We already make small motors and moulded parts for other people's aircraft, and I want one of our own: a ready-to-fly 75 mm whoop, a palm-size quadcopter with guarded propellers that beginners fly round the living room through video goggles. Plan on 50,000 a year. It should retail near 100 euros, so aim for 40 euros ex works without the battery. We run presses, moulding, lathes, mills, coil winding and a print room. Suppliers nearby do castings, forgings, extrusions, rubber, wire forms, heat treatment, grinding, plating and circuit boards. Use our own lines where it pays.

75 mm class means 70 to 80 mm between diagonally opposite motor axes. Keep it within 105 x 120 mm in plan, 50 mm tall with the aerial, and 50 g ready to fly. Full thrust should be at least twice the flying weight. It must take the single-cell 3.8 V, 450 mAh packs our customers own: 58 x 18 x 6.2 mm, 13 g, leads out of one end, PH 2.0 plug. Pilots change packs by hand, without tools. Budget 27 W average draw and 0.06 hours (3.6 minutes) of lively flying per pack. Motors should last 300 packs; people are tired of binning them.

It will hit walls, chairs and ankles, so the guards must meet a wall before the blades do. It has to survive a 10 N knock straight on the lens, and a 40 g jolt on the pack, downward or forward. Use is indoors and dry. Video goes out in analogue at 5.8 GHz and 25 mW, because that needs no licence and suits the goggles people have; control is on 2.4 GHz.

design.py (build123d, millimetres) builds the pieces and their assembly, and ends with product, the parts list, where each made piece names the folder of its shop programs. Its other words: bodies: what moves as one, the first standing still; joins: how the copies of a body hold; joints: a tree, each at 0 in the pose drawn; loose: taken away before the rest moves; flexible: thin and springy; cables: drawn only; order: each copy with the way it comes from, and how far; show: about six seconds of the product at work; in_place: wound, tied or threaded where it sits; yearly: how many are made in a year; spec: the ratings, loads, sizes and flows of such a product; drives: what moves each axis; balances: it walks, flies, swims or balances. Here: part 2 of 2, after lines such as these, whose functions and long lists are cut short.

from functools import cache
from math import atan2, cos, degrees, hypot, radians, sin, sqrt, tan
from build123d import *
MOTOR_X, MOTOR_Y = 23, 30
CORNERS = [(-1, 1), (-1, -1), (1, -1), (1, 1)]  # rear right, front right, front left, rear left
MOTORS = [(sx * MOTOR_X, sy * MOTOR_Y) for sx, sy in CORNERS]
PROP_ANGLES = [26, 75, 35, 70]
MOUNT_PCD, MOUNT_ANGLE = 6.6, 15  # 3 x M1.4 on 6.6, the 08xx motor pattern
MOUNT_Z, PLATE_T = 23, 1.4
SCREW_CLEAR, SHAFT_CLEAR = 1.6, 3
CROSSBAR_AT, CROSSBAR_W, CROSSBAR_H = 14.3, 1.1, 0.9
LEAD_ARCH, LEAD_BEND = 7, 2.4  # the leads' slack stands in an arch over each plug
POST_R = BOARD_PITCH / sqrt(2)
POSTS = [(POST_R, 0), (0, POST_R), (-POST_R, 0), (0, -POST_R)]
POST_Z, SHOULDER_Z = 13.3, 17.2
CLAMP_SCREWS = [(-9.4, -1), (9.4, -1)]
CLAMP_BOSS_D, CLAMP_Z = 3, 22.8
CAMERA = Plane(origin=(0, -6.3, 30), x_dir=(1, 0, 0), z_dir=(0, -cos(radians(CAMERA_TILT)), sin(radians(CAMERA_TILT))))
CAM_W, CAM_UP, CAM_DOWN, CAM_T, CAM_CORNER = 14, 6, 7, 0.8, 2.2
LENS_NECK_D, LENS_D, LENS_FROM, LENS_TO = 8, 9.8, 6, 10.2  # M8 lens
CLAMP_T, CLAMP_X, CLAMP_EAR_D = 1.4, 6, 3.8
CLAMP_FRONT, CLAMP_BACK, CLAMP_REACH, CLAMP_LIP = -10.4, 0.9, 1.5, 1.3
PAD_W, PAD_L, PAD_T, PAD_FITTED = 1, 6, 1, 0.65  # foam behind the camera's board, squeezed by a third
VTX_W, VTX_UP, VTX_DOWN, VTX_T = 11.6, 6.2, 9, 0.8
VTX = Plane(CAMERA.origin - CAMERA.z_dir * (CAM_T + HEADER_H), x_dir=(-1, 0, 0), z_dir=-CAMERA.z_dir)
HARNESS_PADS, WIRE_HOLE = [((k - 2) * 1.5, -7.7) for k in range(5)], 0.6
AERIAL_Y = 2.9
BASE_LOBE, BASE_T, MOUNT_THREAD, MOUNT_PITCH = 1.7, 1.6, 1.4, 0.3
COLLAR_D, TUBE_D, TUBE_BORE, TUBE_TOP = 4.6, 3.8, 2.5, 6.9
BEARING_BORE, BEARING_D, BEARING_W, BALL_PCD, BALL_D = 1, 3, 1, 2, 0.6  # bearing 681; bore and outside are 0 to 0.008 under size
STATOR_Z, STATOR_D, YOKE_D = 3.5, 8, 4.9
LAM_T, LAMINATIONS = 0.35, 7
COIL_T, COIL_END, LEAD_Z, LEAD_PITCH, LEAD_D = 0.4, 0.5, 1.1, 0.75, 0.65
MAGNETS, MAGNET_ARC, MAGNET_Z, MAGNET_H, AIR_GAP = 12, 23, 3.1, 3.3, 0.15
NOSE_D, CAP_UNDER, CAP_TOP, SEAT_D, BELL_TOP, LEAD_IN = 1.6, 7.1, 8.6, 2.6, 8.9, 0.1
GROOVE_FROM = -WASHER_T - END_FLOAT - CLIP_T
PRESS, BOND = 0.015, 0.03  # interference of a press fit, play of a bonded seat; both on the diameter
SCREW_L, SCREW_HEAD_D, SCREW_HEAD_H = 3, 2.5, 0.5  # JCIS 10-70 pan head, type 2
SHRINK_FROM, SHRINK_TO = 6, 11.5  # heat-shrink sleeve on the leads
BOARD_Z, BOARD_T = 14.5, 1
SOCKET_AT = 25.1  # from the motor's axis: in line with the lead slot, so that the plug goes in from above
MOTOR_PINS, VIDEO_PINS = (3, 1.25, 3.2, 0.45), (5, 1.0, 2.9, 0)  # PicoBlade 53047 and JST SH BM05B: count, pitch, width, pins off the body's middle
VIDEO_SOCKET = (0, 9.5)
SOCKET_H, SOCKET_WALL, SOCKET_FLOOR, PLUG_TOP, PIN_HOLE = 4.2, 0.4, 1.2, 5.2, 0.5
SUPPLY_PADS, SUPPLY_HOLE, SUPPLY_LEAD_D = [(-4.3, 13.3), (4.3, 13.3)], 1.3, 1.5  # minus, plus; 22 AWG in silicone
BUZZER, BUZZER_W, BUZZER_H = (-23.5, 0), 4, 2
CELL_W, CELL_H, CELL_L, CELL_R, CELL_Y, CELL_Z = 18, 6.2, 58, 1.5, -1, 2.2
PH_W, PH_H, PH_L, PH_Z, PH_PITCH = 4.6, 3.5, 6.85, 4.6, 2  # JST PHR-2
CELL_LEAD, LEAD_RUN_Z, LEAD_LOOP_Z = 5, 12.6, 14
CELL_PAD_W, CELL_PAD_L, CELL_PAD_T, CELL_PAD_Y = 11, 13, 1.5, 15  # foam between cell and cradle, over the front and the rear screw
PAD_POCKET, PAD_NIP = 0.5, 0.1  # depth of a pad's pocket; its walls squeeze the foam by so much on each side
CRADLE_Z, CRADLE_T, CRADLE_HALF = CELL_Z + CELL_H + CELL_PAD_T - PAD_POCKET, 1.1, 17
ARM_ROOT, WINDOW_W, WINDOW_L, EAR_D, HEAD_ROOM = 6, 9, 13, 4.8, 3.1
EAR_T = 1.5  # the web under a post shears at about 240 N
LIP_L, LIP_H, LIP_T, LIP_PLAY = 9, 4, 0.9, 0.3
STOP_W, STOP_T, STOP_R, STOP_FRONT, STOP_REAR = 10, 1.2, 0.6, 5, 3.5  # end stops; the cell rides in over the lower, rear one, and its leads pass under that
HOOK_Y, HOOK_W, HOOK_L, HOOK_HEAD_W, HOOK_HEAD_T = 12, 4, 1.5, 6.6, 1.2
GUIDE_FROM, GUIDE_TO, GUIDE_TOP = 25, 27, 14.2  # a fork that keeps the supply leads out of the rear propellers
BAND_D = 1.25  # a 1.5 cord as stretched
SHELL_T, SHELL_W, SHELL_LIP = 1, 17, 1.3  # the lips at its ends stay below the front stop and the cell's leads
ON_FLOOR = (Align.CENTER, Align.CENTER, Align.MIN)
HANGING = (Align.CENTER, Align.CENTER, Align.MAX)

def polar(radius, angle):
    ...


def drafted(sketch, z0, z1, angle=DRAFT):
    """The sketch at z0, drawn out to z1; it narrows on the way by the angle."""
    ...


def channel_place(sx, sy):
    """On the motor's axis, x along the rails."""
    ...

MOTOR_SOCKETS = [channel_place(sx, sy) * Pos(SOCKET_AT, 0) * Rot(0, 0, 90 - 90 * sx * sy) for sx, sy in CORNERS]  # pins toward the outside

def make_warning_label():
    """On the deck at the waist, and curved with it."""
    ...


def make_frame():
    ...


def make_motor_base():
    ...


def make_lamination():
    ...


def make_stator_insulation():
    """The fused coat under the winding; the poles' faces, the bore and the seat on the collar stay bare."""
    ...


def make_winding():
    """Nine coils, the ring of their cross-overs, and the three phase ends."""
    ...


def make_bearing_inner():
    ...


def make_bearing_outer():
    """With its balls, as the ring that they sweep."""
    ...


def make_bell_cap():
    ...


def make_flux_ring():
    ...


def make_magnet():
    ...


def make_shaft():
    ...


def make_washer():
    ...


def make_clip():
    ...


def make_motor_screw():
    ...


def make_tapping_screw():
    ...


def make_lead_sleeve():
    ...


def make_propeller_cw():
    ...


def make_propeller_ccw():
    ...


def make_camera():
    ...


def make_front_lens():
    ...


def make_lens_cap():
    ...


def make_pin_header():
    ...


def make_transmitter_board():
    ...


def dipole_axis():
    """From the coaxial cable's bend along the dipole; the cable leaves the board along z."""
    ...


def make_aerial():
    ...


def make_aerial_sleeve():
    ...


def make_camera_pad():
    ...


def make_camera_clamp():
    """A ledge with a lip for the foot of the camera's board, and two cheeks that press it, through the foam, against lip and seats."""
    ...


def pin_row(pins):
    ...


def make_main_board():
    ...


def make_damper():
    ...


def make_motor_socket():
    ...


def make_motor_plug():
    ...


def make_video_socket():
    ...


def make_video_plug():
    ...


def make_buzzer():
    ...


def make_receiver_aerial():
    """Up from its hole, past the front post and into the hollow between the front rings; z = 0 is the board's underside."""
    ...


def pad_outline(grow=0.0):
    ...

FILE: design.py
def make_cradle():
    """A tray under the main board, z = 0 on its underside: pockets for the pads, raised ears for the screws, lips and stops round the cell,
    open hooks for the bands, the leads' fork."""
    half, ear, reach = CELL_W / 2 - 0.1, POST_Z - CRADLE_Z, CELL_L / 2 + LIP_PLAY + STOP_T
    side = [(STOP_W / 2, CELL_Y - reach), (half, -CRADLE_HALF), (half, -ARM_ROOT), (half + 3, -ARM_ROOT), (POST_R, -1.9),
            (POST_R, 1.9), (half + 3, ARM_ROOT), (half, ARM_ROOT), (half, CRADLE_HALF), (STOP_W / 2, CELL_Y + reach)]
    with BuildPart() as cradle:
        with BuildSketch() as plan:
            Polygon(*side, *[(-x, y) for x, y in reversed(side)], align=None)
            fillet([v for v in plan.vertices() if abs(abs(v.Y) - CRADLE_HALF) < 0.1 or abs(abs(v.X) - half - 3) < 0.1], 2.5)
            fillet([v for v in plan.vertices() if hypot(abs(v.X) - half, abs(v.Y) - ARM_ROOT) < 0.1], 1)
            with GridLocations(0, 2 * HOOK_Y, 1, 2):
                Rectangle(2 * (half + HOOK_L), HOOK_W)
            with GridLocations(2 * (half + HOOK_L) + HOOK_HEAD_T, 2 * HOOK_Y, 2, 2):
                RectangleRounded(HOOK_HEAD_T, HOOK_HEAD_W, 0.4)
            RectangleRounded(WINDOW_W, WINDOW_L, 2.5, mode=Mode.SUBTRACT)
        extrude(amount=CRADLE_T)
        with GridLocations(0, 2 * CELL_PAD_Y, 1, 2):
            add(drafted(pad_outline(CRADLE_T), CRADLE_T, CRADLE_T + PAD_POCKET, 30))
        with Locations(*POSTS):
            Cone(EAR_D / 2 + 0.07, EAR_D / 2, ear, align=ON_FLOOR)
            Cone(HEAD_ROOM / 2 + 0.05, HEAD_ROOM / 2, ear - EAR_T, align=ON_FLOOR, mode=Mode.SUBTRACT)
            Cylinder(SCREW_CLEAR / 2, 2 * ear, mode=Mode.SUBTRACT)
        with GridLocations(0, 2 * CELL_PAD_Y, 1, 2):
            add(drafted(pad_outline(-PAD_NIP), 0, PAD_POCKET), mode=Mode.SUBTRACT)
        for way, stop_h in ((-1, STOP_FRONT), (1, STOP_REAR)):
            with BuildSketch(mode=Mode.PRIVATE) as stop:
                with Locations((0, CELL_Y + way * (reach - STOP_T / 2))):
                    RectangleRounded(STOP_W, STOP_T, 0.4)
            add(drafted(stop.sketch, 0, -stop_h))
            with BuildSketch(Plane.YZ):  # the blend at the stop's root
                with Locations((CELL_Y + way * (reach - STOP_T), 0)):
                    Rectangle(2 * STOP_R, 2 * STOP_R)
                    with Locations((-way * STOP_R, -STOP_R)):
                        Circle(STOP_R + 0.05, mode=Mode.SUBTRACT)
            extrude(amount=STOP_W / 2 - 0.5, both=True)
            with BuildSketch(mode=Mode.PRIVATE) as lip:
                with Locations((way * (CELL_W / 2 + LIP_PLAY + LIP_T / 2), 0)):
                    RectangleRounded(LIP_T, LIP_L, 0.3)
            add(drafted(lip.sketch, 0, -LIP_H))
            with BuildSketch(mode=Mode.PRIVATE) as prong:
                with Locations((way * (SUPPLY_LEAD_D + LIP_T / 2), (GUIDE_FROM + GUIDE_TO) / 2)):
                    RectangleRounded(LIP_T, GUIDE_TO - GUIDE_FROM, 0.3)
            add(drafted(prong.sketch, CRADLE_T, GUIDE_TOP - CRADLE_Z))
    return cradle.part


def make_battery_pad():
    with BuildPart() as pad:
        extrude(pad_outline(), -CELL_PAD_T)
    return pad.part


def make_band():
    """One ring, over a hook on each side of the cradle and twice under the cell's shell."""
    r = BAND_D / 2
    x, y, top = CELL_W / 2 + r - 0.05, HOOK_W / 2 + r, CRADLE_Z + CRADLE_T + r - 0.05
    corners = [(x, -y, top), (x, y, top), (x, y, r), (-x, y, r), (-x, y, top), (-x, -y, top), (-x, -y, r), (x, -y, r)]
    with BuildPart() as band:
        with BuildLine() as path:
            FilletPolyline(*corners, radius=[r + 0.2 if z == top else CELL_R + r for _, _, z in corners], close=True)
        for edge in path.edges():
            sweep(Plane(edge @ 0, z_dir=edge % 0) * Face(Wire.make_circle(r)), edge)
    return band.part


def make_battery():
    with BuildPart() as cell:
        Box(CELL_W, CELL_L, CELL_H, align=ON_FLOOR)
        fillet(cell.edges().filter_by(Axis.Y), CELL_R)
        fillet(cell.faces().filter_by(Axis.Y).edges(), 0.8)
    return cell.part


def make_battery_shell():
    """A tray between cell and bands, z = 0 on the cell's underside. It follows the cell's round edges and hooks round its ends."""
    reach = CELL_L / 2 + LIP_PLAY + SHELL_T
    with BuildPart() as shell:
        with BuildSketch(Plane.XZ):
            with Locations((0, CELL_H / 2 - SHELL_T)):
                RectangleRounded(CELL_W, CELL_H, CELL_R)
            Rectangle(SHELL_W, 2 * CELL_R, mode=Mode.INTERSECT)
            with Locations((0, CELL_H / 2)):
                RectangleRounded(CELL_W, CELL_H, CELL_R, mode=Mode.SUBTRACT)
        extrude(amount=reach, both=True)
        for way in (-1, 1):
            with BuildSketch(mode=Mode.PRIVATE) as lip:
                with Locations((0, way * (reach - SHELL_T / 2))):
                    RectangleRounded(STOP_W, SHELL_T, 0.4)
            add(drafted(lip.sketch, 0, SHELL_LIP))
    return shell.part


def make_battery_plug():
    with BuildPart() as housing:
        Box(PH_W, PH_H, PH_L, align=ON_FLOOR)
        Box(PH_W + 1.2, PH_H + 1, 1, align=ON_FLOOR)
        with Locations((0, PH_H / 2, 0)):
            Box(1, 0.8, PH_L, align=ON_FLOOR)  # key
        with Locations((0, 0, PH_L)), GridLocations(PH_PITCH, 0, 2, 1):
            Box(0.5, 0.5, 4, align=HANGING, mode=Mode.SUBTRACT)
    return housing.part


def make_supply_socket():
    with BuildPart() as shroud:
        with Locations((0, 0, 1.2)):
            Box(PH_W + 1.3, PH_H + 1.4, PH_L + 0.3, align=ON_FLOOR)
        Box(PH_W - 2 * PRESS, PH_H, PH_L, align=ON_FLOOR, mode=Mode.SUBTRACT)
        with Locations((0, PH_H / 2, 0)):
            Box(1, 0.8, PH_L, align=ON_FLOOR, mode=Mode.SUBTRACT)
        with Locations((0, 0, PH_L)), GridLocations(PH_PITCH, 0, 2, 1):
            Box(0.5, 0.5, 3.4, align=HANGING)
    return shroud.part


# ======================================================================== places
def motor_place(sx, sy):
    """Hanging under its plate, the leads toward the waist."""
    heading = degrees(atan2(sy * cos(radians(MOUNT_ANGLE)), sx * sin(radians(MOUNT_ANGLE))))
    return Pos(sx * MOTOR_X, sy * MOTOR_Y, MOUNT_Z) * Rot(0, 0, heading) * Rot(180, 0, 0)


HUNG = [motor_place(*corner) for corner in CORNERS]
CHANNELS = [channel_place(*corner) * Pos(0, 0, MOUNT_Z - LEAD_Z) for corner in CORNERS]
PROP_SEATS = [Pos(x, y, MOUNT_Z - BELL_TOP) * Rot(0, 0, angle) for (x, y), angle in zip(MOTORS, PROP_ANGLES)]
BEARING_SEATS = [motor * Pos(0, 0, z) for motor in HUNG for z in (0, TUBE_TOP - BEARING_W)]
SOCKET_SEATS = [place * Pos(0, 0, BOARD_Z + BOARD_T) for place in MOTOR_SOCKETS]
VIDEO_SEAT = Pos(*VIDEO_SOCKET, BOARD_Z + BOARD_T)
AERIAL_SEAT = VTX.location * Pos(0, AERIAL_Y, VTX_T)
CELL_END = Pos(0, CELL_Y + CELL_L / 2 + CELL_LEAD, PH_Z) * Rot(-90, 0, 180)

if __name__ == "__main__":
    base, lamination, winding, inner, outer = make_motor_base(), make_lamination(), make_winding(), make_bearing_inner(), make_bearing_outer()
    cap, flux_ring, magnet, shaft, washer, clip = make_bell_cap(), make_flux_ring(), make_magnet(), make_shaft(), make_washer(), make_clip()
    clockwise, anticlockwise, motor_screw, tapping_screw = make_propeller_cw(), make_propeller_ccw(), make_motor_screw(), make_tapping_screw()
    lead_sleeve, motor_socket, motor_plug, damper = make_lead_sleeve(), make_motor_socket(), make_motor_plug(), make_damper()
    insulation, camera_pad, battery_pad, band = make_stator_insulation(), make_camera_pad(), make_battery_pad(), make_band()
    warning_label = make_warning_label()
    assembly = Compound(children=[
        Location() * make_frame(),  # Frame-1
        *[Rot(0, 0, turn) * warning_label for turn in (0, 180)],  # Warning label
        *[motor * base for motor in HUNG],  # Motor base
        *[motor * Pos(0, 0, STATOR_Z + k * LAM_T) * lamination for motor in HUNG for k in range(LAMINATIONS)],  # Lamination
        *[motor * insulation for motor in HUNG],  # Stator insulation
        *[motor * winding for motor in HUNG],  # Winding
        *[seat * outer for seat in BEARING_SEATS],  # Bearing outer ring
        *[seat * inner for seat in BEARING_SEATS],  # Bearing inner ring
        *[motor * shaft for motor in HUNG],  # Shaft
        *[motor * cap for motor in HUNG],  # Bell cap
        *[motor * flux_ring for motor in HUNG],  # Flux ring
        *[motor * Rot(0, 0, k * 360 / MAGNETS - MAGNET_ARC / 2) * magnet for motor in HUNG for k in range(MAGNETS)],  # Magnet
        *[motor * washer for motor in HUNG],  # Thrust washer
        *[motor * Pos(0, 0, GROOVE_FROM) * clip for motor in HUNG],  # E-clip
        *[motor * Pos(*polar(MOUNT_PCD / 2, 120 * k), -PLATE_T) * Rot(180, 0, 0) * motor_screw for motor in HUNG for k in range(3)],  # Motor screw
        *[channel * lead_sleeve for channel in CHANNELS],  # Lead sleeve
        *[seat * clockwise for seat in PROP_SEATS[0::2]],  # Propeller CW
        *[seat * anticlockwise for seat in PROP_SEATS[1::2]],  # Propeller CCW
        CAMERA.location * make_camera(),  # Camera-1
        CAMERA.location * make_front_lens(),  # Front lens-1
        CAMERA.location * Pos(0, 0, LENS_TO) * make_lens_cap(),  # Lens cap-1
        *[CAMERA.location * Pos(side * (CAM_W - PAD_W) / 2, CLAMP_REACH - PAD_L / 2, -CAM_T) * camera_pad for side in (-1, 1)],  # Camera pad
        CAMERA.location * make_pin_header(),  # Pin header-1
        VTX.location * make_transmitter_board(),  # Transmitter board-1
        AERIAL_SEAT * make_aerial(),  # Aerial-1
        AERIAL_SEAT * dipole_axis().location * make_aerial_sleeve(),  # Aerial sleeve-1
        Location() * make_camera_clamp(),  # Camera clamp-1
        *[Pos(x, y, CLAMP_Z - CLAMP_T) * Rot(180, 0, 0) * tapping_screw for x, y in CLAMP_SCREWS],  # Tapping screw
        Pos(0, 0, BOARD_Z) * make_main_board(),  # Main board-1
        *[seat * motor_socket for seat in SOCKET_SEATS],  # Motor socket
        *[seat * motor_plug for seat in SOCKET_SEATS],  # Motor plug
        Pos(*BUZZER, BOARD_Z + BOARD_T) * make_buzzer(),  # Buzzer-1
        Pos(0, 0, BOARD_Z) * make_receiver_aerial(),  # Receiver aerial-1
        VIDEO_SEAT * make_video_socket(),  # Video socket-1
        VIDEO_SEAT * make_video_plug(),  # Video plug-1
        *[Pos(x, y, POST_Z) * damper for x, y in POSTS],  # Damper
        Pos(0, 0, CRADLE_Z) * make_cradle(),  # Battery cradle-1
        *[Pos(x, y, POST_Z - EAR_T) * Rot(180, 0, 0) * tapping_screw for x, y in POSTS],  # Tapping screw
        *[Pos(0, way * CELL_PAD_Y, CRADLE_Z + PAD_POCKET) * battery_pad for way in (-1, 1)],  # Battery pad
        Pos(0, CELL_Y, CELL_Z) * make_battery(),  # Battery-1
        Pos(0, CELL_Y, CELL_Z) * make_battery_shell(),  # Battery shell-1
        CELL_END * make_battery_plug(),  # Battery plug-1
        CELL_END * make_supply_socket(),  # Supply socket-1
        *[Pos(0, way * HOOK_Y) * band for way in (-1, 1)],  # Battery band
    ])


# ======================================================================== product
def copies(name, count, motor=0):
    """The copies of a piece that belong to one motor."""
    return [f"{name}-{motor * count + k + 1}" for k in range(count)]


def put(names, way=None, travel=15):
    return {"put": names, "from": list(way), "travel": travel} if way else {"put": names}


def on(place, point, way):
    """A point of a cable and its direction there, both given in the coordinates of a place."""
    start = (place * Pos(*point)).position
    return ["airframe", list(start), list((place * Pos(*(Vector(point) + Vector(way)))).position - start)]


UP, DOWN, HERE = (0, 0, 1), (0, 0, -1), Location()
PROPELLERS = ["Propeller CW-1", "Propeller CCW-1", "Propeller CW-2", "Propeller CCW-2"]
ROTORS = [f"rotor {k + 1}" for k in range(4)]
SENSES = [-1, 1, -1, 1]  # seen from above
bodies, joins, motor_steps, cables = {"airframe": ["Frame-1"]}, [], [], []

for m in range(4):
    n = m + 1
    stack, magnets = copies("Lamination", LAMINATIONS, m), copies("Magnet", MAGNETS, m)
    inners, outers = copies("Bearing inner ring", 2, m), copies("Bearing outer ring", 2, m)
    bodies[ROTORS[m]] = [f"Shaft-{n}", f"Bell cap-{n}", f"Flux ring-{n}", f"Thrust washer-{n}", f"E-clip-{n}", PROPELLERS[m], *inners, *magnets]
    joins += [[sheet, f"Motor base-{n}", "glue"] for sheet in stack] + [[ring, f"Motor base-{n}", "press"] for ring in outers]
    joins += [[sheet, above, "glue"] for sheet, above in zip(stack, stack[1:])]  # by their bonding varnish
    joins += [[segment, f"Flux ring-{n}", "glue"] for segment in magnets]  # in the slots of the cap's comb, north and south in turn
    joins += [[f"Stator insulation-{n}", stack[0], "glue"], [f"Winding-{n}", f"Stator insulation-{n}", "tie"]]
    joins += [[f"Bell cap-{n}", f"Shaft-{n}", "press"], [f"Flux ring-{n}", f"Bell cap-{n}", "glue"], [f"E-clip-{n}", f"Shaft-{n}", "snap"],
              [PROPELLERS[m], f"Shaft-{n}", "press"], [f"Motor socket-{n}", "Main board-1", "solder"]]
    joins += [[f"Motor plug-{n}", f"Motor socket-{n}", "press"]]  # held by its contacts' springs and a friction lock
    motor_steps += [
        # The sheets drop from the die onto a mandrel with the flat and are cured there; the stack is coated and wound as one piece
        {"group": f"stator {n}", "steps": [put(stack[:1]), *[put([sheet], DOWN) for sheet in stack[1:]],
                                           {"put": [f"Stator insulation-{n}"], "in_place": "poured"}, {"put": [f"Winding-{n}"], "in_place": "wound"}]},
        {"group": f"bell {n}", "steps": [put([f"Bell cap-{n}"]), put([f"Flux ring-{n}"], UP), put(magnets, UP)]},
        # The shaft slides in and takes its washer and clip. Then, with its end on an anvil, the bell is pressed on until the feeler under the clip drags
        {"group": f"motor {n}", "steps": [
            put([f"Motor base-{n}"]), put([outers[0], inners[0]], UP), put([outers[1], inners[1]], DOWN), put([f"@stator {n}"], DOWN),
            put([f"Shaft-{n}"], UP), put([f"Thrust washer-{n}"], UP), put([f"E-clip-{n}"], on(HUNG[m], (0, 0, 0), (-1, 0, 0))[2], 8),
            put([f"@bell {n}"], DOWN, 20), put([f"Lead sleeve-{n}"], on(CHANNELS[m], (0, 0, 0), (1, 0, 0))[2])]},
    ]

# Electrics. Rails:
#   VBAT  3.8 V (4.35 full), 7 A mean, 12 A at the controllers' rating and 16 A for seconds: cell, PH 2.0 plug, two 22 AWG leads and the main board's 15 A fuse;
#         feeds the four bridges
#   5V    step-up converter on the main board, behind a 1.5 A fuse of its own, 0.5 A: buzzer, the 3V3 regulator, and by the video harness the camera and the transmitter
#   3V3   regulator on the main board, 0.12 A: processor, gyro, receiver and display chip
#   ESC   3.3 V regulator on VBAT, 0.03 A: the four speed controllers' processors, which so have power whenever their bridges do; resistors hold all gates off in reset
# Motor n (3 A, 4 A for seconds): bridge of speed controller n, three 30 AWG leads to motor socket n; position by back-EMF on the same leads.
# Camera: pin header to the transmitter board, whose harness carries 5V, ground, the camera's video, the video with display back, and the channel control.
# Gyro, cell voltage divider, buzzer and bind button are on the main board; the receiver has a quarter-wave wire aerial.
# Stop: the radio's disarm switch or loss of signal shuts the bridges; the cell's plug isolates. There are no brakes, encoders or fans.
# A low cell sounds the buzzer but is not cut off, which would drop the aircraft. The cell is charged off the aircraft; USB feeds only 5V, through a diode,
# and a TVS array at its socket clamps both data lines.
for m, (sx, sy) in enumerate(CORNERS):
    plug_top = BOARD_Z + BOARD_T + PLUG_TOP - (MOUNT_Z - LEAD_Z)
    for k in (-1, 0, 1):
        across, pin, aside = k * LEAD_PITCH, SOCKET_AT + k * MOTOR_PINS[1], sx * sy * MOTOR_PINS[3]
        bend, crest = LEAD_BEND + 0.3 * k, plug_top + LEAD_ARCH + 0.5 * k
        cables.append({"d": LEAD_D, "finish": "black rubber", "through": [
            on(HUNG[m], (-5, across, LEAD_Z), (-1, 0, 0)), on(CHANNELS[m], (SHRINK_TO, across, 0), (1, 0, 0)),
            on(CHANNELS[m], (CROSSBAR_AT + 1, across, 0.2), (1, 0, 0.3)), on(CHANNELS[m], (pin - bend, across + aside, crest), (1, 0, 0)),
            on(CHANNELS[m], (pin, aside, crest - bend), DOWN), on(CHANNELS[m], (pin, aside, plug_top), DOWN)]})
# The harness has a loop of slack, so that it is plugged in before the main board goes onto its posts
for (x, _), pad, colour in zip(pin_row(VIDEO_PINS), HARNESS_PADS[::-1], ("red", "black", "yellow", "white", "green")):
    cables.append({"d": 0.6, "finish": f"{colour} rubber", "through": [
        on(VIDEO_SEAT, (x, 0, PLUG_TOP), UP), on(VIDEO_SEAT, (x, -4.4, PLUG_TOP + 5.4), (0, -1, 0)), on(VIDEO_SEAT, (x, -7.2, PLUG_TOP + 2.6), DOWN),
        on(VIDEO_SEAT, (1.2 * x, -10.2, PLUG_TOP - 0.3), (0, -1, 0)), on(VTX.location, (*pad, VTX_T), DOWN)]})
for (x, y), colour in zip(SUPPLY_PADS, ("black", "red")):
    side, rear, loop = x / abs(x), PH_L + 1.5, (LEAD_LOOP_Z - PH_Z) / 2
    pole, fork = -side * PH_PITCH / 2, side * SUPPLY_LEAD_D / 2
    cables.append({"d": SUPPLY_LEAD_D, "finish": f"{colour} rubber", "through": [
        on(HERE, (x, y, BOARD_Z), (0, 1, -0.6)), on(HERE, (side * 3.6, POST_R, LEAD_RUN_Z), (-side * 0.3, 1, 0)),
        on(HERE, (fork, GUIDE_FROM, LEAD_RUN_Z), (0, 1, 0)), on(HERE, (fork, MOTOR_Y, LEAD_RUN_Z), (0, 1, 0)),
        on(CELL_END, (pole, 2 * loop, rear), UP), on(CELL_END, (pole, loop, rear + loop), (0, -1, 0)), on(CELL_END, (pole, 0, rear), DOWN)]})
    cables.append({"d": SUPPLY_LEAD_D, "finish": f"{colour} rubber", "through": [
        on(HERE, (-pole, CELL_Y + CELL_L / 2, PH_Z), (0, 1, 0)), on(CELL_END, (pole, 0, 0), UP)]})

product = {
    "name": "75 mm brushless pusher whoop quadcopter",
    "yearly": 50000,
    "pieces": {
        "Frame": {"folder": "frame", "material": "PP", "finish": "white plastic"},
        "Propeller CW": {"folder": "propeller_cw", "material": "PA6", "finish": "#2f7f9f plastic"},
        "Propeller CCW": {"folder": "propeller_ccw", "material": "PA6", "finish": "#2f7f9f plastic"},
        "Motor base": {"folder": "motor_base", "material": "aluminium 6061-T6", "finish": "black anodised", "threads": [
            {"male": False, "d": MOUNT_THREAD, "pitch": MOUNT_PITCH, "from": [*polar(MOUNT_PCD / 2, 120 * k), 0], "to": [*polar(MOUNT_PCD / 2, 120 * k), BASE_T]} for k in range(3)]},
        "Lamination": {"folder": "lamination", "material": "electrical steel M270-35A", "finish": "dark grey steel"},
        "Bell cap": {"folder": "bell_cap", "material": "aluminium 6061-T6", "finish": "black anodised"},
        "Flux ring": {"folder": "flux_ring", "material": "mild steel S235", "finish": "nickel"},
        "Shaft": {"folder": "shaft", "material": "stainless steel 420", "finish": "stainless steel"},
        "Lens cap": {"folder": "lens_cap", "material": "PP", "finish": "black plastic", "flexible": True},
        "Camera clamp": {"folder": "camera_clamp", "material": "PP", "finish": "white plastic"},
        "Battery cradle": {"folder": "battery_cradle", "material": "PP", "finish": "white plastic"},
        "Battery shell": {"folder": "battery_shell", "material": "PP", "finish": "white plastic"},
        "Damper": {"folder": "damper", "material": "silicone", "finish": "black rubber"},
        "Main board": {"folder": "main_board", "material": "FR4", "finish": "black plastic"},
        "Transmitter board": {"folder": "transmitter_board", "material": "FR4", "finish": "black plastic"},
        "Stator insulation": {"bought": "epoxy resin insulating powder, fused on the stack 0.08 thick", "material": "resin", "finish": "green plastic", "grams": 0.012},
        "Winding": {"bought": "enamelled copper wire 0.15, wound as 9 coils of 11 turns in delta for 15000 rpm/V, 3.7 V 3 A", "material": "copper", "finish": "copper", "grams": 0.22},
        "Magnet": {"bought": "neodymium arc magnet N50H (120 C), 9.7 x 8.3 x 3.3, 23 degrees, nickel plated", "material": "neodymium", "finish": "nickel", "grams": 0.03},
        "Bearing outer ring": {"bought": "ball bearing 681, 1 x 3 x 1", "material": "bearing steel 100Cr6", "finish": "steel", "grams": 0.022},
        "Bearing inner ring": {"bought": "ball bearing 681, 1 x 3 x 1", "material": "bearing steel 100Cr6", "finish": "steel", "grams": 0.01},
        "Thrust washer": {"bought": "brass shim washer 1 x 2.2 x 0.3", "material": "brass C260", "finish": "brass", "grams": 0.004},
        "E-clip": {"bought": "E-clip DIN 6799 0.8", "material": "spring steel", "finish": "blackened steel", "grams": 0.003},
        "Motor screw": {"bought": "cross pan head screw M1.4 x 3, black, with locking patch", "material": "steel", "finish": "blackened steel", "grams": 0.05, "threads": [
            {"male": True, "d": MOUNT_THREAD, "pitch": MOUNT_PITCH, "from": [0, 0, 0], "to": [0, 0, -SCREW_L]}]},
        "Tapping screw": {"bought": "TAPPING 1.4x5", "finish": "blackened steel"},
        "Lead sleeve": {"bought": "heat-shrink tube 2.4 x 5.5", "material": "polyolefin", "finish": "black rubber", "grams": 0.01, "flexible": True},
        "Motor socket": {"bought": "PicoBlade 1.25 mm upright board socket, 3 pins", "material": "nylon", "finish": "#e8e0c8 plastic", "grams": 0.07},
        "Motor plug": {"bought": "PicoBlade 1.25 mm crimp plug, 3 pins", "material": "nylon", "finish": "#e8e0c8 plastic", "grams": 0.05},
        "Video socket": {"bought": "JST SH 1.0 mm upright board socket, 5 pins", "material": "nylon", "finish": "#e8e0c8 plastic", "grams": 0.08},
        "Video plug": {"bought": "JST SH 1.0 mm crimp plug, 5 pins", "material": "nylon", "finish": "white plastic", "grams": 0.05},
        "Buzzer": {"bought": "surface-mount magnetic buzzer 4 x 4 x 2, 5 V", "material": "plastic", "finish": "black plastic", "grams": 0.1},
        "Receiver aerial": {"bought": "insulated copper wire 30 AWG, 29 mm", "material": "copper", "finish": "light grey plastic", "grams": 0.02},
        "Camera": {"bought": "CMOS camera module 600 TVL with M8 lens, 5 V 0.4 W", "material": "plastic", "finish": "black plastic", "grams": 1.4},
        "Front lens": {"bought": "CMOS camera module 600 TVL with M8 lens, 5 V 0.4 W", "material": "glass", "finish": "clear", "grams": 0.05},
        "Camera pad": {"bought": "self-adhesive EVA foam tape 1 x 1, 6 long", "material": "foam", "finish": "black rubber", "grams": 0.001},
        "Pin header": {"bought": "pin header 1.27 mm, 1 x 4", "material": "brass and nylon", "finish": "tin", "grams": 0.06},
        "Aerial": {"bought": "5.8 GHz sleeve dipole aerial on 1.13 mm coaxial cable", "material": "copper", "finish": "light grey plastic", "grams": 0.45},
        "Aerial sleeve": {"bought": "5.8 GHz sleeve dipole aerial on 1.13 mm coaxial cable", "material": "polyolefin", "finish": "#34303a plastic", "grams": 0.08},
        "Battery": {"bought": "lithium polymer battery 1S 3.8 V 450 mAh 80C with PH 2.0 plug", "material": "foil pouch, lithium polymer", "finish": "black plastic", "grams": 12.8},
        "Battery plug": {"bought": "lithium polymer battery 1S 3.8 V 450 mAh 80C with PH 2.0 plug", "material": "nylon", "finish": "white plastic", "grams": 0.2},
        "Supply socket": {"bought": "JST PH 2.0 lead socket, 2 solid pins", "material": "nylon", "finish": "white plastic", "grams": 0.2},
        "Battery pad": {"bought": "self-adhesive EVA foam pad 11 x 13 x 1.5", "material": "foam", "finish": "black rubber", "grams": 0.03},
        "Battery band": {"bought": "rubber band, 1.5 mm cord, 16 mm ring, 45 Shore A", "material": "rubber", "finish": "black rubber", "grams": 0.11},
        "Warning label": {"bought": "printed polypropylene film label 14 x 3.4 x 0.1, DISARM, for heat welding", "material": "PP", "finish": "#f0c020 plastic", "grams": 0.004},
    },
    "bodies": {**bodies, "lens cap": ["Lens cap-1"]},
    "joins": joins + [
        ["Pin header-1", "Camera-1", "solder"], ["Pin header-1", "Transmitter board-1", "solder"], ["Aerial-1", "Transmitter board-1", "solder"],
        ["Buzzer-1", "Main board-1", "solder"], ["Receiver aerial-1", "Main board-1", "solder"],
        ["Video socket-1", "Main board-1", "solder"], *[[pad, "Camera-1", "glue"] for pad in copies("Camera pad", 2)],
        *[[film, "Frame-1", "weld"] for film in copies("Warning label", 2)],
        ["Video plug-1", "Video socket-1", "press"], ["Supply socket-1", "Battery plug-1", "press"],  # plugged by hand and held by friction locks
        *[[pad, "Battery cradle-1", "press"] for pad in copies("Battery pad", 2)],
        # Stretched by half, the eight strands draw the cell up between its lips and stops with 7 N, or 51 g with its shell
        *[[band, held, "tie"] for band in copies("Battery band", 2) for held in ("Battery cradle-1", "Battery-1", "Battery shell-1")],
    ],
    "joints": [
        *[{"name": rotor, "type": "hinge", "on": "airframe", "moves": rotor, "at": [x, y, MOUNT_Z], "axis": [0, 0, 1]} for rotor, (x, y) in zip(ROTORS, MOTORS)],
        {"name": "lens cap", "type": "slide", "on": "airframe", "moves": "lens cap", "at": list(CAMERA.origin + CAMERA.z_dir * LENS_TO), "axis": list(CAMERA.z_dir),
         "range": [0, 20], "loose": True},
    ],
    # 0.64 mN m/A at 3 A and 4 A; the speed is that without load, 15000 rpm/V at 3.7 V. With its propeller a rotor lifts 27 g at 3 A, and hovers at 18000 rpm
    "drives": [{"joint": rotor, "by": [f"Winding-{m + 1}", f"Magnet-{m * MAGNETS + 1}"], "rated": 0.0019, "peak": 0.0025, "speed": 15000 * 3.7 * 6, "brake": False}
               for m, rotor in enumerate(ROTORS)],
    "balances": True,
    "cables": cables,
    "order": [
        *motor_steps,
        {"group": "camera", "steps": [put(["Camera-1", "Front lens-1"]), put(["Pin header-1"], -CAMERA.z_dir), put(["Transmitter board-1"], -CAMERA.z_dir),
                                      put(copies("Camera pad", 2), -CAMERA.z_dir)]},
        # The motors' plugs are fed down through their slots and, like the harness, plugged in while the board is held under the frame
        {"group": "board", "steps": [
            put(["Main board-1"]), put(copies("Motor socket", 4) + ["Video socket-1", "Buzzer-1"], UP), put(["Receiver aerial-1"], UP),
            put(copies("Damper", 4), UP), put(copies("Motor plug", 4) + ["Video plug-1"], UP)]},
        put(["Frame-1"]),
        put(copies("Warning label", 2), UP),
        *[step for m in range(4) for step in (put([f"@motor {m + 1}"], DOWN, 25), put(copies("Motor screw", 3, m), UP))],
        {"put": ["@camera"], "path": [list(CAMERA.z_dir * -4), [0, 0, -30]]},
        put(["Camera clamp-1"], DOWN, 25),
        put(copies("Tapping screw", 2), DOWN),
        {"put": ["Aerial-1", "Aerial sleeve-1"], "path": [list(CAMERA.z_dir * -1.2), [0, 0, 1.5], [0, 12, 0], [0, 0, 20]]},
        put(["@board"], DOWN),
        put(PROPELLERS, DOWN),  # each shaft's end rests on a pin through the motor plate's centre hole, so that the push passes no bearing
        put(["Battery cradle-1"], DOWN),
        put([f"Tapping screw-{k}" for k in range(3, 7)], DOWN),
        put(copies("Battery pad", 2), DOWN),
        put(["Battery-1", "Battery plug-1"], DOWN),
        put(["Battery shell-1"], DOWN),
        {"put": copies("Battery band", 2), "in_place": "wound"},  # hooked on by hand
        put(["Supply socket-1"], (0, 1, 0), 25),
        put(["Lens cap-1"], CAMERA.z_dir),
    ],
    "show": [
        {"move": {"lens cap": 20}, "seconds": 0.8},
        {"move": {rotor: 360 * sense for rotor, sense in zip(ROTORS, SENSES)}, "seconds": 1.4},
        {"move": {rotor: 3600 * sense for rotor, sense in zip(ROTORS, SENSES)}, "seconds": 4, "steady": True},
    ],
    "spec": {
        "grams": 43, "size": [94, 108, None], "volts": 3.8, "watts": 27, "run_hours": 0.06,  # 30 g and the 13 g cell
        "loads": [  # full thrust, a knock on the lens, and the cell with its shell at 40 g, downward and forward
            *[{"on": f"Motor base-{m + 1}", "newtons": 0.4, "way": UP} for m in range(4)],
            {"on": "Camera-1", "newtons": 10, "way": list(-CAMERA.z_dir)}, {"on": "Battery cradle-1", "newtons": 5.5, "way": DOWN},
            *[{"on": "Battery-1", "newtons": 5.5, "way": way} for way in (DOWN, (0, -1, 0))]],
    },
}
